Hi, we need a small humanoid robot for school robotics classes. Pupils program it to walk, wave and react to things, and teachers want something that looks like a real machine. Plan on about 300 a year. Schools will pay around 1,200 dollars, so it should cost us no more than 600 to build, all in. Our lesson software already addresses sixteen driven joints, so please use sixteen.

It lives on a shelf with 420 mm of clear height, standing with its arms down. With its arms straight out it must stay within 600 mm, or neighbours on a bench hit each other. Keep it under 2 kg so a child can carry it. It has to walk on a flat table or classroom floor, get up by itself after a fall, and hold 50 g at the end of each arm. Half an hour on a charge is enough, at an average of about 15 W for a lesson's mix of moving and standing. It charges from the 12 V, 1.5 A adapter we already stock, which has a 5.5 x 2.1 mm plug.

It should notice obstacles ahead, read simple hand gestures and show patterns on its front. Pupils write code on a hobby microcontroller and need to reach its USB socket without taking anything apart. A mistake in their code or wiring there shouldn't be able to reach the power side. The robot is used indoors and dry, but it will fall over a lot. A teacher must be able to change the battery with hand tools and no soldering.

The designer's answer:

**What a fall asks of a joint**

I size everything at the 2 kg limit, which is 19.6 N. Getting up is the worst case. If each arm pushes with half the weight at full reach, that is 9.8 N at the tip. With a 600 mm span the tip would be about 216 mm from the shoulder roll axis, which needs 2.1 N m. I shorten the arms to a 532 mm span. The reach falls to 182 mm and the torque to 1.8 N m. With the arm lowered, the shoulder pitch axis is 10 mm further from the tip and takes 1.9 N m.

Walking is gentler. On one leg with the knee bent 50 degrees, the knee stands 77 x sin 25 = 33 mm ahead of the ankle, so it holds 19.6 x 0.033 = 0.65 N m. The hip roll axis lies 37 mm from the middle and holds at most 19.6 x 0.037 = 0.73 N m. Putting the spare 40 mm of shelf height into the legs would only lengthen the knee's lever, so the robot stays at 378 mm.

I choose a 7.4 V serial bus servo with 2.45 N m at stall. I estimate that it can hold 1.0 N m for good. A 1.5 N m servo would walk but would stall when getting up. Smaller servos would hold the arms in the air, but the arms also have to push the robot off the floor. So all sixteen are the same, which also means one part to buy and one spare to keep.

**Sharing out sixteen joints**

Each leg gets five: hip roll, hip pitch, knee, ankle pitch and ankle roll. Each arm gets three: shoulder pitch, shoulder roll and elbow. A sixth leg joint for turning would leave two per arm, and I want the elbow for waving and pushing up. The robot therefore turns by shuffling, and its head is fixed.

To step, both legs first sway 10 degrees. With the knees bent the hip roll axis stands 53 + 139 x cos 25 = 179 mm above the ankle, so the pelvis moves 179 x sin 10 = 31 mm sideways, to 6 mm from the standing ankle's axis. The legs move less, so I put the whole weight about 16 mm from that axis. The sole reaches 29.7 mm inward from it and holds the weight.

Two servos stand end to end in each thigh. Each reaches 30 mm from its axis, and with 2 mm between them the axes are 62 mm apart.

**A frame made of folds**

At 300 a year I compare moulded plastic with folded sheet. If a mould costs 4,000 dollars, ten of them add 133 dollars to each of the first year's robots, over a fifth of the budget. There are 26 different sheet shapes here. Laser cutting and a press brake need no tools of their own for them, so the frame is aluminium 5052-H32, anodised. Most of it is 1.5 mm thick, with inner bend radii of one thickness.

The servo has a shaft stub opposite its output. A fork can thus hold a driven horn on one side and a free idler on the other, 48 mm over both. The idler floats along its stub and takes up the scatter of a folded fork. But it passes no torque, so a stall enters through one cheek and twists the fork's base. The narrowest bases are 21 mm wide; the elbow fork's also has two screw holes, but there the forearm's flange backs it. At 2 mm thick the shear stress is 2,450 / (21 x 2² / 3) = 88 MPa. At 1.5 mm it would be 156 MPa, and this alloy yields in shear at about 110. The forks and hip crosses are therefore 2 mm. So are the upper arms and shin covers, for stiffness.

Fork cheeks end in open notches that slide over the disc's boss and take three M2 screws on an 8 mm radius. The middle of the three lies 2.7 mm off the axis, and their squared distances from it add up to 171 mm², so a stall puts 2,450 x 8.4 / 171 = 120 N on the worst. In a servo's channel, eight screws sit 7.9 mm from the middle of their pattern and take 39 N each.

The forearm is a single angled plate. At a stall its tip pushes with 2.45 / 0.1067 = 23 N, which gives 1.83 N m at its root flange. Through the two screw holes, 2.5 mm sheet sees 93 MPa. At 1.5 mm it would see 260 MPa and bend, since yield is about 190.

**Shin and ankle**

The bosses stand 1.8 mm proud of their discs, so a one-piece shin with closed holes could not go over them. I use two flat plates, one shape four times per robot, joined by a folded cover. The knee drives one plate and the ankle the other, so the leg's torque crosses the cover. Five M3 screws clamp it. I estimate up to 170 N on the worst screw, still to be tested.

The ankle's roll servo stands behind its pitch servo and drives the foot at the heel. At the toe, a plastic bush turns on a 4 mm shoulder screw. The two supports are 83 mm apart, so the foot does not hang on the servo's bearing alone. The left toe lug has folded wings; the right one is wider and plain. The soles are routed phenolic laminate with rubber pads for grip.

**Power, boards and leads**

Half an hour at 15 W is 7.5 Wh. A two-cell 1.5 Ah pack holds 7.4 x 1.5 = 11.1 Wh. It lies flat on the pelvis, low in the torso, with 3.5 mm of air under the shoulder servos.

At its lasting torque a servo takes 1.0 / 2.45 x 2.5 = 1.02 A, so sixteen take 16.3 A. The pack can give 45 A and the main fuse is 30 A. Chaining servo to servo would send up to 12.5 A of a stalled leg through a 3 A plug. Each limb therefore has one 18 AWG trunk with a thin tap for each servo. Where the trunk crosses a joint, it goes over the end of the axis, where its length hardly changes, or has a slack loop. Split grommets sit in open throats, so finished leads are laid in sideways.

There are two main boards. The motion board in the back holds the charger, fuses, main switching transistors and servo sockets. The user board in the chest holds the pupils' microcontroller, joined to the other by one link. The ultrasonic module looks out through the eyes. The gesture sensor and a 13 x 13 dot panel sit behind a laminate carrier on the chest.

The link's thin wires and plugs bear 3 A, so the 30 A main fuse alone would let a short burn them. The user board's sensors and panel take 0.12 A, and I allow 0.2 A for the microcontroller, 0.32 A in all. Its supply must therefore leave the motion board through a 0.5 A resettable fuse, which trips at about 1 A. Each signal wire needs a 2.2 kilohm resistor there, so that even the full pack's 8.4 V can drive only 8.4 / 2,200 = 3.8 mA into the motion board. The model has neither the fuse nor the resistors yet.

**Putting it together**

The torso sides go on the pelvis with their shoulder servos, then the hip servos go in. Each leg is built and wired on the bench and hung from the pelvis. The chest, with its board already plugged, slides down behind the side wings. Deck, head and arms follow. The battery and back go on last. The back stands 50 mm off while most of its leads are plugged; the legs' two plugs go in from below.

**Check against the brief**

- Sixteen joints: met.
- Height under 420 mm: met, 378 mm. Span under 600 mm: met, 532 mm.
- Standing safely on its shelf when switched off: missed. It needs a stand.
- Under 2 kg: the budget is 1.6 kg, and a cautious sum of the pieces gives about 1.84 kg. Both are under, but it must be weighed.
- 50 g at each tip: met. It adds 0.05 x 9.81 x 0.182 = 0.09 N m, and the arm itself about as much, against 1.0.
- Walking and getting up: the torques suffice on paper; to be tested.
- Frequent falls: to be tested.
- Half an hour: the energy is there at 15 W; to be tested.
- Stocked adapter: met, by a 5.5 x 2.1 socket and a 1 A charger, which gives 8.4 x 1 = 8.4 W of the adapter's 12 x 1.5 = 18 W.
- Obstacles, gestures and patterns: all fitted; sensing to be tested.
- USB: not shown yet. The deck has a 14 x 12 mm opening over the user board, but the microcontroller and its socket aren't modelled; they must be placed so that a plug reaches in from above. Power side kept apart: missed as modelled. The pupils' board is separate and joined by one link, but the motion board must first get that link's 0.5 A fuse, which trips well below the 3 A that its wires bear, and the resistors that hold a signal wire to 3.8 mA. Then to be tested with deliberate faults, above all a short on that link.
- Battery change: met. Four screws free the back, and every lead has a plug.
- 600 dollars at 300 a year: not costed. Every part, the assembly and the stand still have to be priced. Folded sheet, one servo type and shared shapes serve it.

Some weak spots stay open. The shoulder pitch fork hangs on its horn alone, so a push-up with the arm straight out bends that servo's output bearing with up to 9.8 x 0.21 = 2.1 N m. The servo's maker must confirm that load before release, or the fork needs a second support. There are no brakes, and the robot sags when switched off. It lives standing on a shelf, from which it could fold up and drop on a child. Before release it needs a stand that carries it under the pelvis and can't tip, within the 600 dollars. Still to be worked out are a post that passes the 14.6 mm between the soles, a seat that the torso can't topple from, the width of the stand's foot and its cost. The model doesn't have this stand. All servos stalled would draw 40 A, which the fuse bears only for seconds. The chest carrier stands foremost on the torso, with 0.8 mm webs between its dots, and needs drop tests. The controller must limit some joints against each other, and within their ranges a heel kicked up behind could meet a hanging arm. Pupils write the poses, so the motion board itself checks each step of a movement against these limits. It also works out from the joint angles how near each foot comes to the arms, and refuses a step that would leave less than 10 mm. If a servo stands still more than 5 degrees short of its target for half a second, the board moves the target back to where the servo stands, so it stops pushing. The model has only the joint limits; all these checks on the motion board still have to be programmed, then tested.

design.py (build123d, millimetres) builds the pieces and their assembly, and ends with product, the parts list, where each made piece names the folder of its shop programs. Its other words: bodies: what moves as one, the first standing still; joins: how the copies of a body hold; joints: a tree, each at 0 in the pose drawn; holds_by: the pair that keeps a setting, or hand, or load; cables: drawn only; order: each copy with the way it comes from, and how far; show: about six seconds of the product at work; yearly: how many are made in a year; spec: the ratings, loads, sizes and flows of such a product; drives: what moves each axis; tools: tool points with their payload; balances: it walks, flies, swims or balances. Part 1 of 2:

FILE: design.py
"""A 378 mm teaching humanoid: sixteen bus servos in a frame of laser-cut, folded aluminium."""

import math
from collections import defaultdict

from build123d import *


# The face looks toward -y, so the robot's left side lies at +x.
HEIGHT = 378.35
HEAD_RISE = 52.53  # top of the chest to top of the head
ARM_LENGTH = 210.19  # face of the shoulder horn to the tip
HIP_Z = 228.54
STANCE = 153.76  # over both soles

# Sheet
T = 1.5
R = 1.5  # inside its bends
SETBACK = T + R  # outer face to the start of a square bend
FORK_T = 2  # forks, crosses and shin covers, which carry a stalled servo's torque across their bases; bent at one thickness
SEAM = 0.3  # between edges that meet
M2_CLOSE, M2_HOLE, M3_HOLE, CLINCH_HOLE = 2.2, 2.4, 3.4, 4.2
M2, M3 = 2, 3
GROMMET_HOLE, GROMMET_THROAT = 8, 4.5  # a lead is laid in through the throat, so no plug has to pass the hole
GROMMET_BORE = 6  # a limb's trunk, 5.4 x 1.8, lies flat in it

# Bus servo, standard 40 x 20 case: output on +z, long end toward +x
SERVO_L, SERVO_W, SERVO_H, SERVO_NOSE = 40, 20, 40, 10
FACE = SERVO_H / 2
WALL_PLAY, CASE_EDGE = 0.15, 0.5  # a side between a servo and its channel, which the screws take up; the case's lead-in
WALL = FACE + WALL_PLAY  # middle of a channel to its wall
GEAR_SEAM, BOTTOM_SEAM, SEAM_BEVEL = 3.2, -15.5, (2, 0.6)
PRY_SLOTS, PRY_SLOT = (-6.5, 26), (1.6, 1)
MOUNT_NEAR, MOUNT_FAR, MOUNT_SIDE, MOUNT_DEPTH = 20, 27.5, 7, 5.5  # depth
MOUNT_FOUR = [(a, b) for a in (MOUNT_NEAR, MOUNT_FAR) for b in (MOUNT_SIDE, -MOUNT_SIDE)]
MOUNT_ALL = [*MOUNT_FOUR, (MOUNT_FAR, 0)]
CASE_HOLES = [(9, 8), (9, -8)]
SOCKET_X, SOCKET_L, SOCKET_H = 2.25, 10.5, 5.8
SOCKET_Z = BOTTOM_SEAM + SOCKET_H / 2
PLUG_L, PLUG_H, PLUG_IN, PLUG_OUT, PLUG_KEY, PLUG_GRIP = 7.8, 3.3, 5.5, 1.5, 0.6, 0.04  # three pins at 2.5
SPLINE_D, SPLINE_ROOT, SPLINE_TEETH, SPLINE_TOP = 5.9, 5.4, 25, 3.8  # 25T servo spline
JOURNAL_D, JOURNAL_L = 6, 8
STUB_D, STUB_PLAY, END_PLAY = 5, 0.2, 0.5  # the idler floats along its stub, and so takes up the scatter of a fork's width

# Horn and idler, in heights over the servo's face
DISC_D, HUB_D, BOSS_D = 20, 11, 9.4
HUB_Z, FLANGE_Z, DISC_TOP, BOSS_TOP = 0.6, 1.5, 4, 5.8
WEB_Z = BOSS_TOP - T
DISC_CIRCLE, DISC_HOLES, DISC_EDGE = 8, 8, 0.3
HORN_BORE = 3.2  # clears the M3 centre screw
DISC_ROOM = 10.75  # radius kept free round a disc
FORK = FACE + DISC_TOP  # middle of a fork to its cheek
CHEEK_W, SEAT_D = 21, 9.7

# Skeleton
CHEST_TOP = HEIGHT - HEAD_RISE
TORSO_X, SHOULDER_Z = 52, 312
HORN_X = TORSO_X + DISC_TOP
SHOULDER_OUT, SHOULDER_DROP, UPPER_ARM, ELBOW_REACH = 28.5, 10, 75, 27
ROLL_X, ARM_Z = HORN_X + SHOULDER_OUT, SHOULDER_Z - SHOULDER_DROP
ELBOW_X = ROLL_X + UPPER_ARM
HIP_X, HIP_DROP, THIGH, SHIN = 37, 53, 62, 77
PITCH_Z = HIP_Z - HIP_DROP
KNEE_Z = PITCH_Z - THIGH
ANKLE_Z = KNEE_Z - SHIN
ANKLE_SERVO_Y = 37  # the roll servo stands behind the pitch servo

# Head and neck
DECK_TOP, NECK_H = CHEST_TOP + T, 10
HEAD_Z = DECK_TOP + NECK_H + T
HEAD_H = HEIGHT - HEAD_Z
HEAD_X, FACE_X, HEAD_BEVEL = 28, 23.5, 60
HEAD_Y = 14  # half the depth
EYE_D, EYE_X, EYE_Z = 17.5, 11, 23.8
NOSE = [(5, 5.5, 1), (3.2, 14.5, 0.8)]
HEAD_FOOT, HEAD_WINDOW, HEAD_WINDOW_Z = (15, 5.3), (34, 18, 3), 15.8
NECK_X, NECK_POST = 38.5, (31.5, 8)  # the rear pair of posts
SONAR_POST, SONAR_POST_L, SONAR_SIZE = (19.4, 7.2), 14, (45, 19)
SONAR_CAN, SONAR_CAN_L, SONAR_PLUG_X = 16, 12, -11

# Torso
PELVIS_TOP, CHEST_H, CHEST_X = 264, 61.5, 41.5
CHEST_BOTTOM = CHEST_TOP - CHEST_H
CHEST_Y, CHEST_BEVEL, SIDE_Y = 44, 55, 22  # half depths, and the angle of the bevel between them
FIN_H = 9.2
TAB_X, TAB_EDGE, TAB_Y, FOOT_Y, TAB_LAND = 44.5, 11.5, 16.75, 13, 5
COVER_SCREWS_Z, COVER_LIP = (273, 294), 2.5
VENTS, VENT, VENT_PITCH, VENT_AT = 3, (13, 3), 6, (27, 304)  # a group on each side, where the board behind has no bare pad
AERIAL_WINDOW, AERIAL_Z = (22, 8, 2), 319
TERMINAL_PAD = (22, 32, 5)  # reaches 4 past the battery inlet's and the main fuse's solder joints, and is 0.5 thicker than its gap
BACK_OFF = 50  # the back comes so far off with its leads plugged
WING_SCREW, WING_GROMMET, BACK_WING_END = 9, 11.5, 3  # along a wing from the chest's or the back's corner
BOARD_Z, BOARD_POSTS, BOARD_POST_L = 295.5, (60, 40), 6  # length of the posts
USER_BOARD, MOTION_BOARD, BOARD_T, BOARD_HOLE, BOARD_CORNER = (68, 48), (78, 54), 1.6, 3.2, 2
LEG_SOCKET_X, LEG_SOCKET_IN = 14, 8  # the legs' sockets face down through the back's cable way; pins to the board's edge
MOTION_SOCKETS = {"battery": (0, 8.5), "switch": (0, -20.5), "link": (7.6, -0.5), "charge": (-33.5, -10.7), "thermistor": (-22, -12),
                  "left arm": (18.5, 22), "right arm": (-18.5, 22), "left leg": (LEG_SOCKET_X, LEG_SOCKET_IN - MOTION_BOARD[1] / 2),
                  "right leg": (-LEG_SOCKET_X, LEG_SOCKET_IN - MOTION_BOARD[1] / 2)}
USER_SOCKETS = {"sonar": (-20, 10), "link": (20, 8), "panel": (20, -6), "gesture": (-20, -6)}
ARM_LEAD_Z, HEAD_LEAD, USB_SLOT, USB_Y = 310, (-31.5, 20), (14, 12), 12 - CHEST_Y
CHEST_GATE, BACK_GATE = 8, 24  # half widths of the cable ways
CARRIER_X, CARRIER_Z, CARRIER_POST, CARRIER_POST_L = 23, (250, 325.3), (28, 288), 8  # length of the posts
CARRIER_T = 2.5
LOBE_R, LOBE_BLEND = 11, 5
WINDOW, WINDOW_Z, GESTURE_POST = (14.5, 18.5, 5), 266.3, 10
DOTS, DOT_PITCH, DOT_D, DOT_Z = 13, 3, 2.2, 303.6
PANEL, PANEL_T, PANEL_SOCKET = (42, 42), 1, (-9, -12)  # behind the carrier
GESTURE_BOARD, GESTURE_RISE, GESTURE_SENSOR = (26, 15, 1.2), 3.7, (4.3, 5, 1.5)  # depths
BATTERY, VOLTS, STRAP_W, STRAP_T = (72, 38, 14), 7.4, 12, 1  # a flat pack: 3.5 of air under the shoulder servos, to swell in and keep their heat off
CUSHION, STRAP_PULL = (BATTERY[0] + 2, BATTERY[1] + 3), 0.2
END_PAD, END_PAD_GAP = (14, 16, 10), 0.5
TIE_W, TIE_T, TIE_HEAD, TIE_SLOT = 2.5, 1, (4.5, 3), (4, 1.6)
SHOULDER_TIE, ARM_TIE = (-2.3, 8.6), (-SERVO_W / 2, SERVO_W / 2)  # the web that each tie goes round, from and to
HIP_TIE, THIGH_TIE, SHIN_TIE, ANKLE_TIE = (5.6, 10.5), (12.5, 17), (5, 11.5), (-8, -2)
ARM_TIE_X, THIGH_TIE_Z, ANKLE_TIE_Y = 32, -24, 39  # from the shoulder roll, the hip pitch and the ankle pitch axis
SPLICE_BEHIND = 5  # from a limb's last tie to the splice that ends its trunk
SIGNAL_LEAD, SWITCH_LEAD, FLAT_LEAD, LOOM, POWER_LEAD = 0.8, 1.1, 1.3, 1.8, 3.5  # over one core of 28, 24, 22, 18 and 14 AWG

# Pelvis, in heights over the hip roll axes
PELVIS_X, PELVIS_H = 49.5, PELVIS_TOP - HIP_Z
PELVIS_EDGE = [(PELVIS_X, 6.3, 1.5), (HIP_X, 6.3), (HIP_X, 0), (25, 0), (21, -15.3, 1), (7.5, -15.3, 1), (5, -12.8, 1)]
STRAP_SLOT, LEAD_SLOT = 7, (22, 14)  # half widths of the gaps in the bends, and where the rear one ends in the top
GUARD_POST, GUARD_POST_L = (17.8, 11.7), 10  # length of the posts
GUARD_X, GUARD_TOP, GUARD_BOTTOM, GUARD_CORNER, GUARD_CHIN, GUARD_LIP = 43.5, 33.9, -9.8, 14.5, 18, 8
GUARD_DEPTH = 8
PELVIS_WINDOW, PELVIS_WINDOW_Z = (24, 32, 4), 11  # in the front wall, behind the guard
SWITCH_CUT, SWITCH_Z, JACK_HOLE, JACK_Z = (19.2, 13), 16, 8.2, -3

# Arms
SHOULDER_BASE = (-15.5, 11.5)
SHOULDER_SLOT, SHOULDER_SLOT_AT = (11.5, 3), (9, -7.3)
HOLDER_END = 16  # axis to the end of the upper arm's plates
ARM_BLEND, HIP_BLEND = 5, 9  # between the arms of a cross
FOREARM_Z, FOREARM_SCREW = (-11.6, 14), 7  # screws
FOREARM_Y, FOREARM_T = 9, 2.5
FOREARM_L = HORN_X + ARM_LENGTH - ELBOW_X - ELBOW_REACH
FOREARM_ROWS, FOREARM_ROOT, FOREARM_END, FOREARM_HOLE = (-4.5, 6.9), 5.2, 75.3, 3.2
FOREARM_SMALL, FOREARM_SMALL_D = [(19.5, 9.2), (44.5, 9.2), (56, 9.2), (31, -6.8)], 3
FOREARM_WINDOW, FOREARM_WINDOW_AT = (11, 6.5, 2.5), (63.5, -1.5)

# Legs
HIP_BASE, HIP_SLOT, HIP_SLOT_Z = 29, (12, 5), -18.5
CREASE_Z, THIGH_TOP, THIGH_WEB, THIGH_BRIDGES = -8.5, 10, 35.5, ((2.5, 10), (40, 46))
CREASE_Y, THIGH_LEAN, CAP_LEAN = -22.5, 10, 18
KNEE_CAP, SHIN_COVER_L, SHIN_COVER_X, SHIN_GAP = 15.5, 47.5, 22.5, 1.5
SHIN_TOP, SHIN_LEAN, SHIN_FLANGE = (-30.5, 9.8), 6, 14.7  # depths
SHIN_WINDOW = [(SHIN_TIE[0], -17, 4), (SHIN_TIE[0], -60, 4), (-4, -60, 4), (-10, -38, 10), (-12, -17, 4)]
SHIN_SCREWS, SHIN_SCREW_IN = {-1: (5.5, 18.5, 42), 1: (5.5, 18.5)}, 10.2  # each side's screws by their way down the cover; depth behind it
SHIN_SPACER_W = 7
ANKLE_TOP, ANKLE_BOTTOM, ANKLE_NOTCH, ANKLE_PEEP = 31, -11.5, (16.5, 12.5, 2.5), 1.6
ANKLE_Y, ANKLE_LOW, ANKLE_LAP = -19.5, 3, (11, 34.5)  # the front; behind the disc, the walls' lower edge and where they lap
ANKLE_DIP = [(48, ANKLE_TOP), (36, 22), (26, 22), (14, ANKLE_TOP)]  # where the shin cover swings
ANKLE_LAP_SCREWS = [(16.5, 21), (29, 9)]
ANKLE_WINDOW = [(37, 8, 2), (51, 8, 2), (51, 25.5, 2), (47, 25.5, 2), (37, 18, 2)]  # in the walls beside the roll servo
PIVOT_D, PIVOT_L, PIVOT_POST_L = 4, 4, 6
BUSH_D, BUSH_L, BUSH_FLANGE, BUSH_T, BUSH_GRIP = 5.5, 3, 9.5, 0.75, 0.04
TOE_Y = ANKLE_Y - (PIVOT_L - BUSH_L) / 2 - BUSH_T - T
HEEL_Y = ANKLE_SERVO_Y + FORK + T
LUG_X, LUG_WIDE, LUG_FOOT, LUG_WING, WING_TOP, WING_L = 14, 17.5, 13, 80, -16.5, 4.5
LUG_DEPTH, LUG_SCREWS = 22, [(x, y) for x in (-9, 9) for y in (8.5, 18)]
PAD_T, SOLE_T, SINK_D, SINK_H = 0.5, 2, 4.5, 1.24
PAD_HOLE = 6  # lets the key at the sole screws
FOOT_TOP = PAD_T + SOLE_T + T
SOLE_OUT, SOLE_IN = STANCE / 2 - HIP_X, -29.7
# The left foot about its leg
SOLE_EDGE = [(SOLE_IN, -25, 6), (-21.5, -50, 2), (-11.5, -50, 2), (-6, -56, 2), (2.5, -56, 2), (5.5, -52, 2), (14, -52, 2), (16.5, -48, 2), (23, -48, 2),
             (SOLE_OUT, -15, 6), (SOLE_OUT, 48, 6), (25, 70, 6), (-20, 70, 6), (SOLE_IN, 56, 6)]
FOOT_EDGE = [(-26, -22, 5), (-18, -45, 1.5), (-10, -45, 1.5), (-5.5, -51, 1.5), (2, -51, 1.5), (4.5, -47, 1.5), (11.5, -47, 1.5), (13.5, -43, 1.5), (20, -43, 1.5),
             (34, -13, 5), (34, 46, 5), (22, 66, 5), (-17, 66, 5), (-26, 54, 5)]
FOOT_WINDOWS = [(-18.5, 6, 66), (0, 16, 34), (23, 12, 62)]  # x, width and length, midway between the lugs
FOOT_SCREWS = [(x, TOE_Y + y) for x, y in LUG_SCREWS] + [(x, HEEL_Y - y) for x, y in LUG_SCREWS]

UP = (Align.CENTER, Align.CENTER, Align.MIN)
DOWN = (Align.CENTER, Align.CENTER, Align.MAX)
SIDES = (1, -1)


def sin(degrees):
    return math.sin(math.radians(degrees))


def cos(degrees):
    return math.cos(math.radians(degrees))


def tan(degrees):
    return math.tan(math.radians(degrees))


# ---------------------------------------------------------------- sketch and sheet features

def outline(*corners, mode=Mode.ADD):
    """An outline through corners (u, v) or (u, v, radius), added to the open sketch."""
    with BuildSketch(mode=Mode.PRIVATE) as shape:
        Polygon(*[c[:2] for c in corners], align=None)
        for u, v, radius in (c for c in corners if len(c) == 3):
            fillet(shape.vertices().sort_by_distance((u, v, 0))[0], radius)
    add(shape.sketch, mode=mode)


def symmetric(*half, mode=Mode.ADD):
    """An outline from the corners of its half at +u."""
    outline(*half, *[(-c[0], *c[1:]) for c in reversed(half)], mode=mode)


def holes(d, *places):
    with Locations(*places):
        Circle(d / 2, mode=Mode.SUBTRACT)


def either(u, v):
    return [(u, v), (-u, v)]


def corners(u, v):
    return [*either(u, v), *either(u, -v)]


def pair(plane, inner, t=T):
    """The planes of two sheets whose inner faces lie so far either side of the plane."""
    return plane.offset(inner), plane.offset(-inner - t)


def fold(wall, at, toward, width, angle=90, t=T):
    """Adds a bend of one thickness's radius to the sheet on the plane wall, at the edge whose middle is at; a positive angle folds to the plane's +z.
    Gives the plane of the next wall: u along the bend, v away from its end."""
    away = wall.x_dir * toward[0] + wall.y_dir * toward[1]
    along, root = away.cross(wall.z_dir), wall.from_local_coords(at)
    centre = root + wall.z_dir * (2 * t if angle > 0 else -t)
    axis = Axis(centre, along if angle > 0 else -along)
    revolve(Plane(root + wall.z_dir * t / 2, along, away) * Face.make_rect(width, t), axis, abs(angle))
    return Plane(centre + (root - centre).rotate(axis, abs(angle)), along, wall.z_dir.rotate(axis, abs(angle)))


def flange(width, length, corner=2):
    """A plain flange on the plane that fold gives."""
    symmetric((width / 2, 0), (width / 2, length, corner))


def grommet_seat(at, length):
    """A hole for a grommet, with a throat that runs along +v to the sheet's edge."""
    holes(GROMMET_HOLE, at)
    with Locations(at):
        Rectangle(GROMMET_THROAT, length, align=(Align.CENTER, Align.MIN), mode=Mode.SUBTRACT)


def ring(count, start=0):
    return [(DISC_CIRCLE * cos(start + 90 * k), DISC_CIRCLE * sin(start + 90 * k)) for k in range(count)]


def disc_seat():
    """A pilot hole for a disc's boss, and four screw holes."""
    Circle(SEAT_D / 2, mode=Mode.SUBTRACT)
    holes(M2_CLOSE, *ring(4))


def cheek_end():
    """The end of a cheek that comes from -u: two lobes, an open notch for the disc's boss, three screw holes."""
    with Locations(*[(0, s * (CHEEK_W + SEAT_D) / 4) for s in SIDES]):
        Circle((CHEEK_W - SEAT_D) / 4)
    Circle(SEAT_D / 2, mode=Mode.SUBTRACT)
    holes(M2_CLOSE, *ring(3, 90))


def cross(inner, width, blend):
    """The base of a cross-shaped blank whose four arms fold at inner from the middle."""
    reach, half = inner - FORK_T, width / 2
    symmetric((half, reach), (half, half, blend), (reach, half), (reach, -half), (half, -half, blend), (half, -reach))


def turned(u, v, angle):
    return Location((u, v, 0), (0, 0, angle))


# ---------------------------------------------------------------- head

def make_face():
    front, foot = Plane((0, -HEAD_Y, 0), (-1, 0, 0), (0, 1, 0)), 2 * FACE_X - 2
    with BuildPart() as face:
        with BuildSketch(front):
            symmetric((FACE_X, HEAD_H), (FACE_X, SETBACK))
            holes(EYE_D, *either(EYE_X, EYE_Z))
            symmetric(*NOSE, mode=Mode.SUBTRACT)
        extrude(amount=T)
        with BuildSketch(fold(front, (0, SETBACK), (0, -1), foot)):  # foot
            flange(foot, HEAD_Y - SETBACK - SEAM)
            holes(CLINCH_HOLE, *either(HEAD_FOOT[0], HEAD_Y - SETBACK - HEAD_FOOT[1]))
        extrude(amount=T)
    return face.part


def make_head_shell():
    """Its bevelled cheeks close in on the face."""
    flat, half, turn = HEAD_X - SETBACK, HEAD_H / 2 - SETBACK, 90 - HEAD_BEVEL
    back = Plane((0, HEAD_Y, HEAD_H / 2), (1, 0, 0), (0, -1, 0))
    bevel, knuckle = (HEAD_X - FACE_X) * tan(HEAD_BEVEL), SETBACK * tan(turn / 2)
    side, cheek = 2 * HEAD_Y - SETBACK - bevel - knuckle, (bevel - T - SEAM) / sin(HEAD_BEVEL) - knuckle
    with BuildPart() as shell:
        with BuildSketch(back):
            Rectangle(2 * flat, 2 * half)
            holes(CLINCH_HOLE, *either(SONAR_POST[0], EYE_Z - HEAD_H / 2 + SONAR_POST[1]))
            with Locations((0, HEAD_WINDOW_Z - HEAD_H / 2)):
                RectangleRounded(*HEAD_WINDOW, mode=Mode.SUBTRACT)
        extrude(amount=T)
        for s in SIDES:
            wall = fold(back, (s * flat, 0), (s, 0), 2 * half - 1)
            with BuildSketch(wall):
                symmetric((half - 0.5, 0), (half - 0.5, 0.5), (HEAD_H / 2, 0.5, 1), (HEAD_H / 2, side))
            extrude(amount=T)
            with BuildSketch(fold(wall, (0, side), (0, 1), HEAD_H, turn)):
                flange(HEAD_H, cheek, 0.5)
            extrude(amount=T)
        with BuildSketch(fold(back, (0, half), (0, 1), 2 * flat - 1)):
            edge = HEAD_X - T - 0.5
            symmetric((flat - 0.5, 0), (flat - 0.5, 0.5), (edge, 0.5, 0.9), (edge, side, 1), (FACE_X - 1.2, 2 * HEAD_Y - SETBACK - T - SEAM, 1))
        extrude(amount=T)
        with BuildSketch(fold(back, (0, -half), (0, -1), 2 * flat - 8)):
            flange(2 * flat - 8, HEAD_Y - SETBACK - SEAM)
            holes(CLINCH_HOLE, *either(HEAD_FOOT[0], HEAD_Y - SETBACK - HEAD_FOOT[1]))
        extrude(amount=T)
    return shell.part


def make_neck_plate():
    with BuildPart() as plate:
        with BuildSketch():
            RectangleRounded(2 * NECK_X, 2 * HEAD_Y, 3)
            holes(M3_HOLE, *corners(*NECK_POST), *corners(*HEAD_FOOT))
        extrude(amount=T)
    return plate.part


# ---------------------------------------------------------------- torso

def make_deck():
    flat = TORSO_X - R
    with BuildPart() as deck:
        with BuildSketch():
            half = [(CHEST_X, CHEST_Y, 2), (flat, CHEST_Y - (flat - CHEST_X) * tan(CHEST_BEVEL))]
            symmetric(*half, *[(c[0], -c[1], *c[2:]) for c in reversed(half)])
            holes(M3_HOLE, *corners(TAB_X, TAB_Y), *corners(*NECK_POST))
            grommet_seat(HEAD_LEAD, CHEST_Y)
            with Locations((0, USB_Y)):
                RectangleRounded(*USB_SLOT, 2, mode=Mode.SUBTRACT)
        extrude(amount=T)
        for s in SIDES:
            with BuildSketch(fold(Plane.XY, (s * flat, 0), (s, 0), 2 * SIDE_Y)):
                symmetric((SIDE_Y, 0), (SIDE_Y, FIN_H - SETBACK, 4))
            extrude(amount=T)
    return deck.part


WING_KNUCKLE = SETBACK * tan((90 - CHEST_BEVEL) / 2)
TORSO_WING = (TORSO_X + T - CHEST_X) / cos(CHEST_BEVEL) - WING_KNUCKLE


def make_left_torso_side():
    """About the shoulder pitch axis, with its inner face at x = 0. Its two wings slant in to the chest and the back."""
    top, bottom = CHEST_TOP - SHOULDER_Z - SETBACK, PELVIS_TOP - SHOULDER_Z + SETBACK
    wall, hole, tab = Plane((T, 0, 0), (0, -1, 0), (-1, 0, 0)), TORSO_X - R - TAB_X, SIDE_Y - TAB_EDGE
    flat = CHEST_Y - (TORSO_X + T - CHEST_X) * tan(CHEST_BEVEL) - WING_KNUCKLE
    middle, half = (CHEST_TOP + PELVIS_TOP) / 2, (top - bottom) / 2
    with BuildPart() as side:
        with BuildSketch(wall):
            symmetric((flat, bottom), (flat, top), (DISC_ROOM, top), (DISC_ROOM, 0))
            Circle(DISC_ROOM, mode=Mode.SUBTRACT)
            holes(M2_CLOSE, *[(b, -a) for a, b in MOUNT_ALL])
        extrude(amount=T)
        for s in SIDES:
            with BuildSketch(fold(wall, (s * flat, middle - SHOULDER_Z), (s, 0), 2 * half, 90 - CHEST_BEVEL)):
                symmetric((half, 0), (half, 0.5), (CHEST_H / 2, 0.5, 1), (CHEST_H / 2, TORSO_WING - BACK_WING_END * (s < 0), 0.5))
                holes(M3_HOLE if s > 0 else CLINCH_HOLE, *[(s * (middle - z), TORSO_WING - WING_SCREW) for z in COVER_SCREWS_Z])
                if s < 0:
                    grommet_seat((ARM_LEAD_Z - middle, TORSO_WING - WING_GROMMET), WING_GROMMET)
            extrude(amount=T)
            with BuildSketch(fold(wall, (s * TAB_Y, top), (0, 1), tab)):
                flange(tab, hole + TAB_LAND)
                holes(CLINCH_HOLE, (0, hole))
            extrude(amount=T)
        with BuildSketch(fold(wall, (0, bottom), (0, -1), 2 * SIDE_Y)):
            flange(2 * SIDE_Y, hole + TAB_LAND)
            holes(CLINCH_HOLE, *either(FOOT_Y, hole))
        extrude(amount=T)
    return side.part


def make_right_torso_side():
    with BuildPart() as side:
        add(mirror(make_left_torso_side(), Plane.YZ, mode=Mode.PRIVATE))
    return side.part


def torso_cover(chest):
    """The front or back of the torso, facing -y, with its lower edge at z = 0. The chest's ears lie behind the sides' wings, the back's lap over them."""
    front, knuckle, lap = Plane((0, -CHEST_Y, 0), (-1, 0, 0), (0, 1, 0)), SETBACK * tan(CHEST_BEVEL / 2), -T if chest else T
    flat, screw = CHEST_X + lap / sin(CHEST_BEVEL) - knuckle, WING_SCREW - lap / tan(CHEST_BEVEL) - knuckle
    low, gate, floor = SETBACK + 0.5, CHEST_GATE if chest else BACK_GATE, CHEST_Y - SETBACK - SIDE_Y - SEAM
    middle, half = (CHEST_H + low) / 2, (CHEST_H - low) / 2
    ears = [middle + CHEST_BOTTOM - z for z in COVER_SCREWS_Z]
    with BuildPart() as cover:
        with BuildSketch(front):
            symmetric((flat, CHEST_H), (flat, SETBACK))
            with Locations((0, BOARD_Z - CHEST_BOTTOM)):
                holes(CLINCH_HOLE, *corners(BOARD_POSTS[0] / 2, BOARD_POSTS[1] / 2))
            if chest:
                holes(CLINCH_HOLE, *either(CARRIER_POST[0], CARRIER_POST[1] - CHEST_BOTTOM))
                symmetric((gate, 0), (gate, 8, 2), mode=Mode.SUBTRACT)
            else:
                with Locations(*either(VENT_AT[0], VENT_AT[1] - CHEST_BOTTOM)), GridLocations(VENT_PITCH, 0, VENTS, 1):
                    SlotOverall(*VENT, rotation=90, mode=Mode.SUBTRACT)
                with Locations((0, AERIAL_Z - CHEST_BOTTOM)):
                    RectangleRounded(*AERIAL_WINDOW, mode=Mode.SUBTRACT)
        extrude(amount=T)
        for s in SIDES:
            with BuildSketch(fold(front, (s * flat, middle), (s, 0), 2 * half, CHEST_BEVEL)):
                step, reach = s * (ears[-1] - TAB_LAND), screw + TAB_LAND
                outline((-s * half, 0), (s * half, 0), (s * half, reach, 2), (step, reach, 2), (step, COVER_LIP, 2), (-s * half, COVER_LIP, 1))
                holes(CLINCH_HOLE if chest else M3_HOLE, *[(s * u, screw) for u in ears])
            extrude(amount=T)
            width = flat - 1 - gate
            with BuildSketch(fold(front, (s * (gate + width / 2), SETBACK), (0, -1), width)):
                flange(width, floor)
            extrude(amount=T)
    return cover.part


def make_chest_cover():
    return torso_cover(chest=True)


def make_back_cover():
    """The back with its vents, cable way and a window for the aerial"""
    return torso_cover(chest=False)


def make_chest_carrier():
    """Lies flat; y is the height over its two fixing holes."""
    z = CARRIER_POST[1]
    with BuildPart() as carrier:
        with BuildSketch() as plan:
            symmetric((CARRIER_X, CARRIER_Z[0] - z, 2), (CARRIER_X, CARRIER_Z[1] - z, 2))
            with Locations(*either(CARRIER_X, 0)):
                Circle(LOBE_R)
            fillet(plan.vertices().filter_by(lambda v: abs(abs(v.Y) - LOBE_R) < 0.01), LOBE_BLEND)
            with Locations((0, WINDOW_Z - z)):
                RectangleRounded(*WINDOW, mode=Mode.SUBTRACT)
            holes(M3_HOLE, *either(CARRIER_POST[0], 0))
            holes(M2_CLOSE, *either(GESTURE_POST, WINDOW_Z - z))
            with Locations((0, DOT_Z - z)), GridLocations(DOT_PITCH, DOT_PITCH, DOTS, DOTS):
                Circle(DOT_D / 2, mode=Mode.SUBTRACT)
        extrude(amount=CARRIER_T)
    return carrier.part


def make_board(size):
    with BuildPart() as board:
        with BuildSketch():
            RectangleRounded(*size, BOARD_CORNER)
            holes(BOARD_HOLE, *corners(BOARD_POSTS[0] / 2, BOARD_POSTS[1] / 2))
        extrude(amount=BOARD_T)
    return board.part


def make_motion_board():
    """In the back: charges the battery, switches and fuses the drives, runs the servo bus"""
    return make_board(MOTION_BOARD)


def make_user_board():
    """In the chest: reads the sensors"""
    return make_board(USER_BOARD)


def make_dot_panel():
    """A board with one blue LED in each of the carrier's dots."""
    with BuildPart() as panel:
        with BuildSketch():
            RectangleRounded(*PANEL, BOARD_CORNER)
        extrude(amount=PANEL_T)
    return panel.part


def make_cushion():
    """Keeps the battery off the metal; notched for the strap"""
    with BuildPart() as cushion:
        with BuildSketch():
            RectangleRounded(*CUSHION, 1)
            with Locations(*[(0, s * CUSHION[1] / 2) for s in SIDES]):
                RectangleRounded(2 * STRAP_SLOT, CUSHION[1] - BATTERY[1] + 1, 0.5, mode=Mode.SUBTRACT)
        extrude(amount=PAD_T)
    return cushion.part


def make_end_pad():
    """Stops the battery's end short of the torso side's foot"""
    with BuildPart() as pad:
        with BuildSketch():
            RectangleRounded(*END_PAD[:2], 2)
        extrude(amount=END_PAD[2])
    return pad.part


def make_terminal_pad():
    """Insulates the joints that are live with the robot off: it fills the gap between the back and the motion board, and they sink into it"""
    with BuildPart() as pad:
        with BuildSketch():
            RectangleRounded(*TERMINAL_PAD[:2], 2)
        extrude(amount=TERMINAL_PAD[2])
    return pad.part


def make_pelvis():
    """About the point midway between the hip roll axes."""
    top, flat = Plane((0, 0, PELVIS_H), (1, 0, 0), (0, 0, -1)), WALL - R
    front, back = pair(Plane.XZ, WALL)
    with BuildPart() as pelvis:
        with BuildSketch(top):
            symmetric((PELVIS_X, flat), (PELVIS_X, -flat), (LEAD_SLOT[0], -flat), (LEAD_SLOT[0], -LEAD_SLOT[1], 2))
            holes(M3_HOLE, *corners(TAB_X, FOOT_Y))
        extrude(amount=T)
        for s in SIDES:
            for way, slot in zip(SIDES, (STRAP_SLOT, LEAD_SLOT[0])):
                fold(top, (s * (slot + PELVIS_X) / 2, way * flat), (0, way), PELVIS_X - slot)
        for wall in (front, back):
            with BuildSketch(wall):
                symmetric((PELVIS_X, PELVIS_H - SETBACK), *PELVIS_EDGE)
                holes(2 * DISC_ROOM, *either(HIP_X, 0))
                holes(M2_CLOSE, *[p for a, b in MOUNT_ALL for p in either(HIP_X + b, a)])
                holes(CLINCH_HOLE if wall is front else M3_HOLE, *either(*GUARD_POST))
                if wall is back:
                    holes(JACK_HOLE, (0, JACK_Z))
                    with Locations((0, SWITCH_Z)):
                        Rectangle(*SWITCH_CUT, mode=Mode.SUBTRACT)
                else:
                    with Locations((0, PELVIS_WINDOW_Z)):
                        RectangleRounded(*PELVIS_WINDOW, mode=Mode.SUBTRACT)
            extrude(amount=T)
    return pelvis.part


def make_pelvis_guard():
    """Its inner face lies at y = 0; heights over the hip roll axes."""
    front = Plane((0, -T, 0), (-1, 0, 0), (0, 1, 0))
    x, top, bottom, lip = GUARD_X - SETBACK, GUARD_TOP - SETBACK, GUARD_BOTTOM + SETBACK, GUARD_DEPTH - SETBACK
    side = top - 1 - GUARD_CORNER
    with BuildPart() as guard:
        with BuildSketch(front):
            relief = [(GUARD_LIP + T, GUARD_BOTTOM + 0.5, 0.8), (GUARD_LIP + T, bottom + T, 0.7), (GUARD_LIP, bottom + T, 0.7), (GUARD_LIP, bottom)]
            symmetric((x, top), (x, GUARD_CORNER - SETBACK), (GUARD_CHIN, GUARD_BOTTOM + 0.5, 2), *relief)
            holes(M3_HOLE, *either(*GUARD_POST))
        extrude(amount=T)
        edges = [((0, top), (0, 1), 2 * x - 2), ((0, bottom), (0, -1), 2 * GUARD_LIP), *[((s * x, GUARD_CORNER + side / 2), (s, 0), side) for s in SIDES]]
        for at, toward, width in edges:
            with BuildSketch(fold(front, at, toward, width)):
                flange(width, lip, 1)
            extrude(amount=T)
    return guard.part


# ---------------------------------------------------------------- arms

FORK_FLAT, FORK_SETBACK = FORK - FORK_T, 2 * FORK_T


def make_shoulder_fork():
    """About the middle of the pitch horn's face."""
    low, high = SHOULDER_BASE
    top, bottom = CHEEK_W / 2 - SHOULDER_DROP, -CHEEK_W / 2 - SHOULDER_DROP
    with BuildPart() as fork:
        with BuildSketch(Plane.YZ):
            symmetric((FORK_FLAT, low), (FORK_FLAT, high))
            disc_seat()
        extrude(amount=FORK_T)
        for s in SIDES:
            fold(Plane.YZ, (s * FORK_FLAT, (low + high) / 2), (s, 0), high - low, t=FORK_T)
        with BuildSketch(*pair(Plane.XZ, FORK, FORK_T)):
            outline((FORK_SETBACK, high), (5, high, 1), (6.5, 9, 1), (SHOULDER_OUT, top), (SHOULDER_OUT, bottom), (10, bottom, 2), (FORK_SETBACK, low))
            with Locations((SHOULDER_OUT, -SHOULDER_DROP)):
                cheek_end()
            with Locations(SHOULDER_SLOT_AT):
                SlotOverall(*SHOULDER_SLOT, rotation=90, mode=Mode.SUBTRACT)
        extrude(amount=FORK_T)
    return fork.part


def make_upper_arm():
    """About the point midway between the roll and elbow axes."""
    base, flat, reach = Plane.YZ.offset(-FORK_T / 2), WALL - FORK_T, (UPPER_ARM - FORK_T) / 2 - FORK_T
    with BuildPart() as arm:
        with BuildSketch(base):
            cross(WALL, SERVO_W, ARM_BLEND)
        extrude(amount=FORK_T)
        for s in SIDES:
            for toward, angle in (((s, 0), -90), ((0, s), 90)):
                with BuildSketch(fold(base, (toward[0] * flat, toward[1] * flat), toward, SERVO_W, angle, FORK_T)):
                    flange(SERVO_W, reach - HOLDER_END)
                    holes(M2_CLOSE, *[(b, reach - a) for a, b in MOUNT_ALL])
                extrude(amount=FORK_T)
    return arm.part


def make_elbow_fork():
    """About the elbow axis."""
    base, reach = Plane((ELBOW_REACH, 0, 0), (0, -1, 0), (-1, 0, 0)), ELBOW_REACH - FORK_SETBACK
    with BuildPart() as fork:
        with BuildSketch(base):
            Rectangle(CHEEK_W, 2 * FORK_FLAT)
            holes(CLINCH_HOLE, *[(0, s * FOREARM_SCREW) for s in SIDES])
        extrude(amount=FORK_T)
        for s in SIDES:
            with BuildSketch(fold(base, (0, s * FORK_FLAT), (0, s), CHEEK_W, t=FORK_T)):
                symmetric((CHEEK_W / 2, 0), (CHEEK_W / 2, reach))
                with Locations(turned(0, reach, 90)):
                    cheek_end()
            extrude(amount=FORK_T)
    return fork.part


def folded_forearm():
    """The left forearm before the four holes beside its bend are drilled, about the middle of the elbow fork's base."""
    (low, high), root = FOREARM_Z, 2 * FOREARM_T
    plate = Plane.XZ.offset(FOREARM_Y - FOREARM_T)
    with BuildPart() as forearm:
        with BuildSketch(plate):
            outline((root, low), (FOREARM_L, low, 1.5), (FOREARM_L, high, 1.5), (root, high))
            holes(FOREARM_HOLE, *[(FOREARM_END, z) for z in FOREARM_ROWS])
            holes(FOREARM_SMALL_D, *FOREARM_SMALL)
            with Locations(FOREARM_WINDOW_AT):
                RectangleRounded(*FOREARM_WINDOW, mode=Mode.SUBTRACT)
        extrude(amount=FOREARM_T)
        fold(plate, (root, (low + high) / 2), (-1, 0), high - low, -90, FOREARM_T)
        with BuildSketch(Plane.YZ):  # root flange
            outline((root - FOREARM_Y, low), (FOREARM_Y, low, 3), (FOREARM_Y, high, 3), (root - FOREARM_Y, high))
        extrude(amount=FOREARM_T)
    return forearm.part


def make_left_forearm():
    folded = folded_forearm()
    with BuildPart() as forearm:
        add(folded)
        with Locations(Plane.XZ.offset(FOREARM_Y)), Locations(*[(FOREARM_ROOT, z) for z in FOREARM_ROWS]):
            Hole(FOREARM_HOLE / 2)
        with Locations(Plane.YZ.offset(FOREARM_T)), Locations(*[(0, s * FOREARM_SCREW) for s in SIDES]):
            Hole(M3_HOLE / 2, FOREARM_T)
    return forearm.part


def make_right_forearm():
    with BuildPart() as forearm:
        add(mirror(make_left_forearm(), Plane.XZ, mode=Mode.PRIVATE))
    return forearm.part


# ---------------------------------------------------------------- legs

def make_hip_cross():
    """About the hip roll axis: one blank gives the roll fork above and the pitch fork below."""
    base = Plane.XY.offset(-HIP_BASE)
    up, down = HIP_BASE - FORK_SETBACK, HIP_DROP - HIP_BASE - FORK_T
    with BuildPart() as hip:
        with BuildSketch(base):
            cross(FORK, CHEEK_W, HIP_BLEND)
        extrude(amount=FORK_T)
        for s in SIDES:
            for toward, angle, reach in (((0, s), 90, up), ((s, 0), -90, down)):
                with BuildSketch(fold(base, (toward[0] * FORK_FLAT, toward[1] * FORK_FLAT), toward, CHEEK_W, angle, FORK_T)):
                    symmetric((CHEEK_W / 2, 0), (CHEEK_W / 2, reach))
                    with Locations(turned(0, reach, 90)):
                        cheek_end()
                    if angle > 0:
                        with Locations((0, reach + HIP_SLOT_Z)):
                            SlotOverall(*HIP_SLOT, mode=Mode.SUBTRACT)
                extrude(amount=FORK_T)
    return hip.part


def leaning(y, z, lean):
    """The plane of a front wall through (y, z) whose lower end leans back: v runs up it, its sheet lies behind it."""
    return Plane((0, y, z), (-1, 0, 0), (0, cos(lean), sin(lean)))


def behind(wall, down, depth, *radius):
    """(y, z) of the point so far down a leaning wall and so deep behind its outer face."""
    point = wall.from_local_coords((0, -down, depth))
    return (point.Y, point.Z, *radius)


def make_thigh():
    """About the hip pitch axis: a channel with a creased front, open along both corners."""
    front, flat, web = leaning(CREASE_Y, CREASE_Z, THIGH_LEAN), WALL - R, THIGH_WEB / 2
    (a, b), (c, d) = THIGH_BRIDGES
    crease, back = SETBACK * tan((THIGH_LEAN + CAP_LEAN) / 2), CHEEK_W / 2
    with BuildPart() as thigh:
        with BuildSketch(front):
            symmetric((flat, -crease), (flat, -b), (web, -b, 0.5), (web, -c, 0.5), (flat, -c), (flat, -d))
        extrude(amount=T)
        with BuildSketch(fold(front, (0, -crease), (0, 1), 2 * flat, THIGH_LEAN + CAP_LEAN)):
            flange(2 * flat, (THIGH_TOP - CREASE_Z) / cos(CAP_LEAN) - crease, 1)
        extrude(amount=T)
        for s in SIDES:
            for top, bottom in THIGH_BRIDGES:
                fold(front, (s * flat, -(top + bottom) / 2), (s, 0), bottom - top)
        with BuildSketch(*pair(Plane.YZ, WALL)):  # side walls, each with a lug for the loom's tie
            lug = [(back, THIGH_TIE_Z - 9, 2), (THIGH_TIE[1], THIGH_TIE_Z - 4, 2), (THIGH_TIE[1], THIGH_TIE_Z + 4, 2), (back, THIGH_TIE_Z + 9, 2)]
            outline(behind(front, a, SETBACK), behind(front, d, SETBACK), behind(front, d, SETBACK + 2.5, 1), (-6, DISC_ROOM - THIGH, 2),
                    (back, DISC_ROOM - THIGH, 3), *lug, (back, -DISC_ROOM, 3), (-12, -DISC_ROOM))
            holes(M2_CLOSE, *[(side, z) for along, side in MOUNT_ALL for z in (-along, along - THIGH)])
            with Locations((THIGH_TIE[0] - TIE_SLOT[1] / 2, THIGH_TIE_Z)):
                SlotOverall(*TIE_SLOT, rotation=90, mode=Mode.SUBTRACT)
        extrude(amount=T)
    return thigh.part


SHIN_FRONT = leaning(*SHIN_TOP, SHIN_LEAN)
SHIN_FIXINGS = {side: [behind(SHIN_FRONT, down, SHIN_SCREW_IN) for down in downs] for side, downs in SHIN_SCREWS.items()}


def make_shin_plate():
    """Lies flat, about the knee axis: x is the robot's y, y its z. Its side view is"""
    edge, land = CHEEK_W / 2, SHIN_SCREW_IN - 1.5 * M3
    with BuildPart() as plate:
        with BuildSketch():
            outline(behind(SHIN_FRONT, -5.3, land, 5), behind(SHIN_FRONT, SHIN_COVER_L - 1, land, 8), (-edge, -SHIN + 22, 10),
                    (-edge, -SHIN - edge, 10), (edge, -SHIN - edge, 10), (edge + 2, KNEE_CAP, 12), (-12, KNEE_CAP, 5))
            with Locations((0, 0), (0, -SHIN)):
                disc_seat()
            holes(M3_HOLE, *SHIN_FIXINGS[-1])
            outline(*SHIN_WINDOW, mode=Mode.SUBTRACT)
        extrude(amount=T)
    return plate.part


def make_shin_cover():
    """About the knee axis; it lies against the shin plate at -x and stands off the other. The knee's horn drives the one plate and the ankle's the other,
    so the leg's torque crosses it: each side is clamped by M3 screws, which a stall loads with 170 N at most."""
    middle, flat = (SHIN_COVER_X - FORK) / 2, (SHIN_COVER_X + FORK) / 2 - FORK_SETBACK
    half, depth = SHIN_COVER_L / 2, SHIN_FLANGE - FORK_SETBACK
    with BuildPart() as cover:
        with BuildSketch(SHIN_FRONT):
            with Locations((-middle, -half)):
                Rectangle(2 * flat, SHIN_COVER_L)
        extrude(amount=FORK_T)
        for s in SIDES:
            with BuildSketch(fold(SHIN_FRONT, (s * flat - middle, -half), (s, 0), SHIN_COVER_L, t=FORK_T)):
                flange(SHIN_COVER_L, depth, 6)
                holes(CLINCH_HOLE, *[(s * (down - half), SHIN_SCREW_IN - FORK_SETBACK) for down in SHIN_SCREWS[-s]])
            extrude(amount=FORK_T)
    return cover.part


def make_shin_spacer():
    """Lies flat, about its upper hole. It fills the gap beside the cover under both screws, before the knee's disc"""
    span = SHIN_SCREWS[1][1] - SHIN_SCREWS[1][0]
    with BuildPart() as spacer:
        with BuildSketch():
            with Locations((span / 2, 0)):
                SlotCenterToCenter(span, SHIN_SPACER_W)
            holes(M3_HOLE, (0, 0), (span, 0))
        extrude(amount=SHIN_GAP)
    return spacer.part


def make_ankle_front():
    """About the crossing of the two ankle axes. Its walls hold the pitch servo and lap over the ankle back, so the sole's load stays in the metal."""
    front, flat = Plane((0, ANKLE_Y, 0), (-1, 0, 0), (0, 1, 0)), WALL - R
    outer, inner, depth = ANKLE_NOTCH
    with BuildPart() as ankle:
        with BuildSketch(front):
            symmetric((flat, ANKLE_BOTTOM), (flat, ANKLE_TOP), (outer, ANKLE_TOP, 1), (inner, ANKLE_TOP - depth, 1))
            holes(CLINCH_HOLE, (0, 0))
            holes(ANKLE_PEEP, *ring(2, 45))
        extrude(amount=T)
        for s in SIDES:
            fold(front, (s * flat, (ANKLE_TOP + ANKLE_BOTTOM) / 2), (s, 0), ANKLE_TOP - ANKLE_BOTTOM)
        with BuildSketch(*pair(Plane.YZ, WALL)):  # side walls
            root, end, (dip, rise) = ANKLE_Y + SETBACK, ANKLE_LAP[1], ANKLE_DIP[2:]
            outline((root, ANKLE_BOTTOM), (-DISC_ROOM, ANKLE_BOTTOM, 2), (-DISC_ROOM, DISC_ROOM + 3, 10), (DISC_ROOM, DISC_ROOM + 3, 8), (DISC_ROOM, ANKLE_LOW, 2),
                    (end, ANKLE_LOW, 3), (end, dip[1], 3), (*dip, 4), (*rise, 4), (root, ANKLE_TOP))
            holes(M2_CLOSE, *[(b, a) for a, b in MOUNT_FOUR])
            holes(M3_HOLE, *ANKLE_LAP_SCREWS)
        extrude(amount=T)
    return ankle.part


def make_ankle_back():
    """Carries the roll servo; it is as wide as a servo, and goes between the ankle front's walls"""
    y, flat = ANKLE_SERVO_Y + FACE + T, FACE - SETBACK
    back, root = Plane((0, y, 0), (1, 0, 0), (0, -1, 0)), y - SETBACK
    with BuildPart() as ankle:
        with BuildSketch(back):
            symmetric((flat, ANKLE_LOW), (flat, ANKLE_TOP))
            Circle(DISC_ROOM, mode=Mode.SUBTRACT)
            holes(M2_CLOSE, *[(b, a) for a, b in MOUNT_ALL])
        extrude(amount=T)
        for s in SIDES:
            fold(back, (s * flat, (ANKLE_TOP + ANKLE_LOW) / 2), (s, 0), ANKLE_TOP - ANKLE_LOW)
        with BuildSketch(*pair(Plane.YZ, FACE - T)):  # side walls, each with a lug for the loom's tie
            near, far = (ANKLE_TIE_Y + s * TIE_SLOT[0] for s in (-1, 1))
            lug = [(near, ANKLE_LOW, 1.5), (near, ANKLE_TIE[0], 2), (far, ANKLE_TIE[0], 2), (far, ANKLE_LOW, 1.5)]
            outline((root, ANKLE_LOW), (root, ANKLE_TOP), *[(*corner, 2) for corner in ANKLE_DIP], (ANKLE_LAP[0], ANKLE_TOP, 2), (ANKLE_LAP[0], ANKLE_LOW + 12, 2),
                    (ANKLE_LAP[0] + 12, ANKLE_LOW, 2), *lug)
            holes(CLINCH_HOLE, *ANKLE_LAP_SCREWS)
            outline(*ANKLE_WINDOW, mode=Mode.SUBTRACT)
            with Locations((ANKLE_TIE_Y, ANKLE_TIE[1] + TIE_SLOT[1] / 2)):
                SlotOverall(*TIE_SLOT, mode=Mode.SUBTRACT)
        extrude(amount=T)
    return ankle.part


LUG_WALL = Plane((0, 0, 0), (-1, 0, 0), (0, 1, 0))  # a lug's outer face, about the ankle roll axis
LUG_ROOT = FOOT_TOP + SETBACK - ANKLE_Z
LUG_NOSE = 9.5  # where the toe lug's slopes meet over its eye


def lug_foot():
    with BuildSketch(fold(LUG_WALL, (0, LUG_ROOT), (0, -1), 2 * LUG_FOOT), mode=Mode.PRIVATE) as foot:
        flange(2 * LUG_FOOT, LUG_DEPTH - SETBACK, 3)
        holes(M2_HOLE, *[(x, y - SETBACK) for x, y in LUG_SCREWS])
    extrude(foot.sketch, amount=T)


def make_left_toe_lug():
    """The narrow lug, stiffened by two wings."""
    height = WING_TOP - LUG_ROOT - 0.5
    with BuildPart() as lug:
        with BuildSketch(LUG_WALL):
            outline((-LUG_X, LUG_ROOT), (LUG_X, LUG_ROOT), (LUG_X, -8, 4), (0, LUG_NOSE, 6), (-LUG_X, -8, 4))
            holes(BUSH_D, (0, 0))
        extrude(amount=T)
        lug_foot()
        for s in SIDES:
            with BuildSketch(fold(LUG_WALL, (s * LUG_X, WING_TOP - height / 2), (s, 0), height, -LUG_WING)):
                flange(height, WING_L)
            extrude(amount=T)
    return lug.part


def make_right_toe_lug():
    """The wide, plain lug."""
    ear = LUG_ROOT - SETBACK + 0.5
    half = [(LUG_FOOT, LUG_ROOT), (LUG_FOOT, LUG_ROOT + T, 0.7), (LUG_FOOT + T, LUG_ROOT + T, 0.7), (LUG_FOOT + T, ear, 0.8), (LUG_WIDE, ear, 0.8),
            (LUG_WIDE, -10, 4)]
    with BuildPart() as lug:
        with BuildSketch(LUG_WALL):
            outline(*half, (0, LUG_NOSE - 1, 6), *[(-c[0], *c[1:]) for c in reversed(half)])
            holes(BUSH_D, (0, 0))
        extrude(amount=T)
        lug_foot()
    return lug.part


def make_heel_lug():
    """Screwed to the roll horn"""
    with BuildPart() as lug:
        with BuildSketch(LUG_WALL):
            symmetric((LUG_FOOT, LUG_ROOT), (CHEEK_W / 2, CHEEK_W / 2, 10))
            disc_seat()
        extrude(amount=T)
        lug_foot()
    return lug.part


def make_foot_plate():
    """Turned over, it serves the right foot."""
    with BuildPart() as plate:
        with BuildSketch():
            outline(*FOOT_EDGE)
            holes(M2_HOLE, *FOOT_SCREWS)
            for x, width, length in FOOT_WINDOWS:
                with Locations((x, (TOE_Y + HEEL_Y) / 2)):
                    RectangleRounded(width, length, 2.5, mode=Mode.SUBTRACT)
        extrude(amount=T)
    return plate.part


def sole(side):
    """Underside at z = 0."""
    screws = [(side * x, y) for x, y in FOOT_SCREWS]
    with BuildPart() as plate:
        with BuildSketch():
            outline(*[(side * x, y, r) for x, y, r in SOLE_EDGE])
            holes(M2_CLOSE, *screws)
        extrude(amount=SOLE_T)
        with Locations(*screws):
            Cone(SINK_D / 2, M2_CLOSE / 2, (SINK_D - M2_CLOSE) / 2, align=UP, mode=Mode.SUBTRACT)
    return plate.part


def make_left_sole():
    return sole(1)

def make_right_sole():
    return sole(-1)


def make_sole_pad():
    with BuildPart() as pad:
        with BuildSketch():
            outline(*SOLE_EDGE)
            holes(PAD_HOLE, *FOOT_SCREWS)
        extrude(amount=PAD_T)
    return pad.part


# ---------------------------------------------------------------- horn and idler, bought with the servos

def spline(play=0.0):
    """Corners of the 25-tooth servo spline."""
    radii = [SPLINE_D / 2 + play, SPLINE_ROOT / 2 + play] * SPLINE_TEETH
    return [(r * cos(180 * k / SPLINE_TEETH), r * sin(180 * k / SPLINE_TEETH)) for k, r in enumerate(radii)]


SPLINE_PLAY = 0.02
DISC_TAPS = [*ring(DISC_HOLES // 2), *ring(DISC_HOLES // 2, 360 / DISC_HOLES)]
DISC_PROFILE = [(HUB_D / 2, HUB_Z), (HUB_D / 2, FLANGE_Z), (DISC_D / 2, FLANGE_Z), (DISC_D / 2, DISC_TOP - CASE_EDGE), (DISC_D / 2 - CASE_EDGE, DISC_TOP),
                (BOSS_D / 2, DISC_TOP), (BOSS_D / 2, BOSS_TOP - DISC_EDGE), (BOSS_D / 2 - DISC_EDGE, BOSS_TOP)]


def disc(*bore):
    """Revolves hub, flange and boss round the given bore, and taps the flange."""
    with BuildSketch(Plane.XZ, mode=Mode.PRIVATE) as section:
        Polygon(*DISC_PROFILE, *bore, align=None)
    revolve(section.sketch, Axis.Z)
    with Locations(*DISC_TAPS):
        Cylinder(M2 / 2, BOSS_TOP, align=UP, mode=Mode.SUBTRACT)


def make_horn():
    root = SPLINE_ROOT / 2
    with BuildPart() as horn:
        disc((HORN_BORE / 2, BOSS_TOP), (HORN_BORE / 2, WEB_Z), (root, WEB_Z), (root, HUB_Z + DISC_EDGE), (root + DISC_EDGE, HUB_Z))
        with BuildSketch():
            Polygon(*spline(SPLINE_PLAY), align=None)
        extrude(amount=SPLINE_TOP, mode=Mode.SUBTRACT)
    return horn.part


def make_idler():
    bore = STUB_D / 2
    with BuildPart() as idler:
        disc((bore, BOSS_TOP), (bore, HUB_Z + DISC_EDGE), (bore + DISC_EDGE, HUB_Z))
    return idler.part


# ---------------------------------------------------------------- other bought parts

def case_section(z0, z1, taper=0):
    """The case from z0, where it has its full size, to z1."""
    with BuildSketch(Plane.XY.offset(z0), mode=Mode.PRIVATE) as plan:
        with Locations((SERVO_L / 2 - SERVO_NOSE, 0)):
            RectangleRounded(SERVO_L, SERVO_W, 1.5)
    extrude(plan.sketch, amount=z1 - z0, taper=taper)


def make_servo_gear_cover():
    high, deep = SEAM_BEVEL
    with BuildPart() as cover:
        case_section(GEAR_SEAM + high, FACE)
        chamfer(cover.edges().group_by(Axis.Z)[-1], CASE_EDGE)
        case_section(GEAR_SEAM + high, GEAR_SEAM, math.degrees(math.atan2(deep, high)))
        with Locations(Plane.XY.offset(FACE)):
            Hole(JOURNAL_D / 2 + 0.03, JOURNAL_L)
            with Locations(*MOUNT_ALL, *CASE_HOLES):
                Cylinder(M2 / 2, MOUNT_DEPTH, align=DOWN, mode=Mode.SUBTRACT)
    return cover.part


def make_servo_case():
    with BuildPart() as case:
        case_section(BOTTOM_SEAM, GEAR_SEAM)
        with Locations((SOCKET_X, 0, SOCKET_Z)):
            Box(SOCKET_L, SERVO_W, SOCKET_H, mode=Mode.SUBTRACT)
        with Locations(*[(a, b, -FACE) for a, b in MOUNT_ALL]):
            Cylinder(M2_HOLE / 2, MOUNT_DEPTH, align=UP, mode=Mode.SUBTRACT)
    return case.part


STUB_END = FACE + BOSS_TOP + END_PLAY


def make_servo_bottom_cover():
    with BuildPart() as cover:
        case_section(-FACE, BOTTOM_SEAM)
        chamfer(cover.edges().group_by(Axis.Z)[0], CASE_EDGE)
        with Locations(*[(x, s * SERVO_W / 2, -FACE) for x in PRY_SLOTS for s in SIDES]):
            Box(PRY_SLOT[0], PRY_SLOT[0], PRY_SLOT[1], align=UP, mode=Mode.SUBTRACT)
        with Locations((0, 0, -FACE)):
            Cylinder((STUB_D - STUB_PLAY) / 2, STUB_END - FACE, align=DOWN)
            with Locations(*MOUNT_ALL, *CASE_HOLES):
                Cylinder(M2 / 2, MOUNT_DEPTH, align=UP, mode=Mode.SUBTRACT)
        with Locations((0, 0, -STUB_END)):
            Cylinder(M3 / 2, 7, align=UP, mode=Mode.SUBTRACT)
    return cover.part


def plug_section(grip=0.0):
    """The keyed section of a bus plug."""
    Rectangle(PLUG_L + grip, PLUG_H)
    with Locations((0, PLUG_H / 2)):
        Rectangle(3, 2 * PLUG_KEY)


def socket_mouth(s):
    return Plane((SOCKET_X, s * SERVO_W / 2, SOCKET_Z), (-s, 0, 0), (0, s, 0))


def make_servo_socket():
    with BuildPart() as socket:
        with Locations((SOCKET_X, 0, SOCKET_Z)):
            Box(SOCKET_L, SERVO_W, SOCKET_H)
        with BuildSketch(*[socket_mouth(s) for s in SIDES]):
            plug_section()
        extrude(amount=-PLUG_IN, mode=Mode.SUBTRACT)
    return socket.part


def make_servo_output():
    with BuildPart() as shaft:
        with Locations((0, 0, FACE - JOURNAL_L)):
            Cylinder(JOURNAL_D / 2, JOURNAL_L, align=UP)
        with BuildSketch(Plane.XY.offset(FACE)):
            Polygon(*spline(), align=None)
        extrude(amount=SPLINE_TOP - 0.1)
        with Locations((0, 0, FACE + WEB_Z)):
            Cylinder(SPLINE_ROOT / 2 - 0.1, 1, align=DOWN)
            Cylinder(M3 / 2, 6, align=DOWN, mode=Mode.SUBTRACT)
    return shaft.part


def make_bus_plug():
    with BuildPart() as plug:
        with BuildSketch():
            plug_section(PLUG_GRIP)
        extrude(amount=-PLUG_IN)
        Box(PLUG_L + 1, PLUG_H + 1, PLUG_OUT, align=UP)
    return plug.part


def screw(d, length, head, recess):
    """A screw with that half section (r, z) of its head, and a hexagon socket or, with none, a cross recess."""
    top = head[-1][1]
    with BuildPart() as part:
        with BuildSketch(Plane.XZ):
            Polygon((0, -length), (0.38 * d, -length), (d / 2, 0.12 * d - length), *head, (0, top), align=None)
        revolve(axis=Axis.Z)
        with BuildSketch(Plane.XY.offset(top)):
            if recess:
                RegularPolygon(recess / 2, 6, major_radius=False)
            else:
                Rectangle(d, d / 4)
                Rectangle(d / 4, d)
        extrude(amount=-d / 3, mode=Mode.SUBTRACT)
    return part.part


def make_pan_screw(length):
    return screw(M2, length, [(1, 0), (2, 0), (2, 0.7), (1.2, 1.6)], 0)


def make_button_screw(length):
    return screw(M3, length, [(1.5, 0), (2.85, 0), (2.85, 0.25), (2.6, 0.66), (1.2, 1.65)], 2)


def make_sole_screw():
    return screw(M2, 8, [(1, -SINK_H), (1 + SINK_H, 0)], 1.3)


def make_nut(d, across, height):
    with BuildPart() as nut:
        with BuildSketch():
            RegularPolygon(across / 2, 6, major_radius=False)
            Circle(d / 2, mode=Mode.SUBTRACT)
        extrude(amount=height)
    return nut.part


def make_sleeve(outside, bore, length):
    with BuildPart() as sleeve:
        Cylinder(outside / 2, length, align=UP)
        Cylinder(bore / 2, length, align=UP, mode=Mode.SUBTRACT)
    return sleeve.part


def make_clinch_nut():
    with BuildPart() as nut:
        Cylinder(6.3 / 2, 1.5, align=UP)
        Cylinder(CLINCH_HOLE / 2, 0.9, align=DOWN)
        Hole(M3 / 2)
    return nut.part


def make_pivot_screw():
    with BuildPart() as part:
        with BuildSketch(Plane.XZ):
            Polygon((0, -7), (1.2, -7), (1.5, -6.7), (1.5, -1.5), (1.1, -1.5), (1.1, 0), (PIVOT_D / 2, 0), (PIVOT_D / 2, PIVOT_L), (3.5, PIVOT_L),
                    (3.5, PIVOT_L + 2.7), (3.2, PIVOT_L + 3), (0, PIVOT_L + 3), align=None)
        revolve(axis=Axis.Z)
        with BuildSketch(Plane.XY.offset(PIVOT_L + 3)):
            RegularPolygon(1, 6, major_radius=False)
        extrude(amount=-1.5, mode=Mode.SUBTRACT)
    return part.part


def make_pivot_bush():
    with BuildPart() as bush:
        Cylinder((BUSH_D + BUSH_GRIP) / 2, BUSH_L - BUSH_T, align=DOWN)
        chamfer(bush.edges().group_by(Axis.Z)[0], 0.3)
        Cylinder(BUSH_FLANGE / 2, BUSH_T, align=UP)
        Hole(PIVOT_D / 2 + 0.03)
    return bush.part


def make_grommet():
    """Slit along one side, so that it goes over a finished lead."""
    with BuildPart() as grommet:
        with Locations((0, 0, 0.9), (0, 0, -T - 0.9)):
            Cylinder(6, 1.8)
        fillet(grommet.edges().filter_by(GeomType.CIRCLE), 0.7)
        Cylinder(GROMMET_HOLE / 2, T, align=DOWN)
        Hole(GROMMET_BORE / 2)
        Box(GROMMET_HOLE, 0.2, GROMMET_HOLE * 2, align=(Align.MIN, Align.CENTER, Align.CENTER), mode=Mode.SUBTRACT)
    return grommet.part


def make_battery():
    with BuildPart() as pack:
        Box(*BATTERY, align=UP)
        fillet(pack.edges().filter_by(Axis.X), 1.5)
    return pack.part
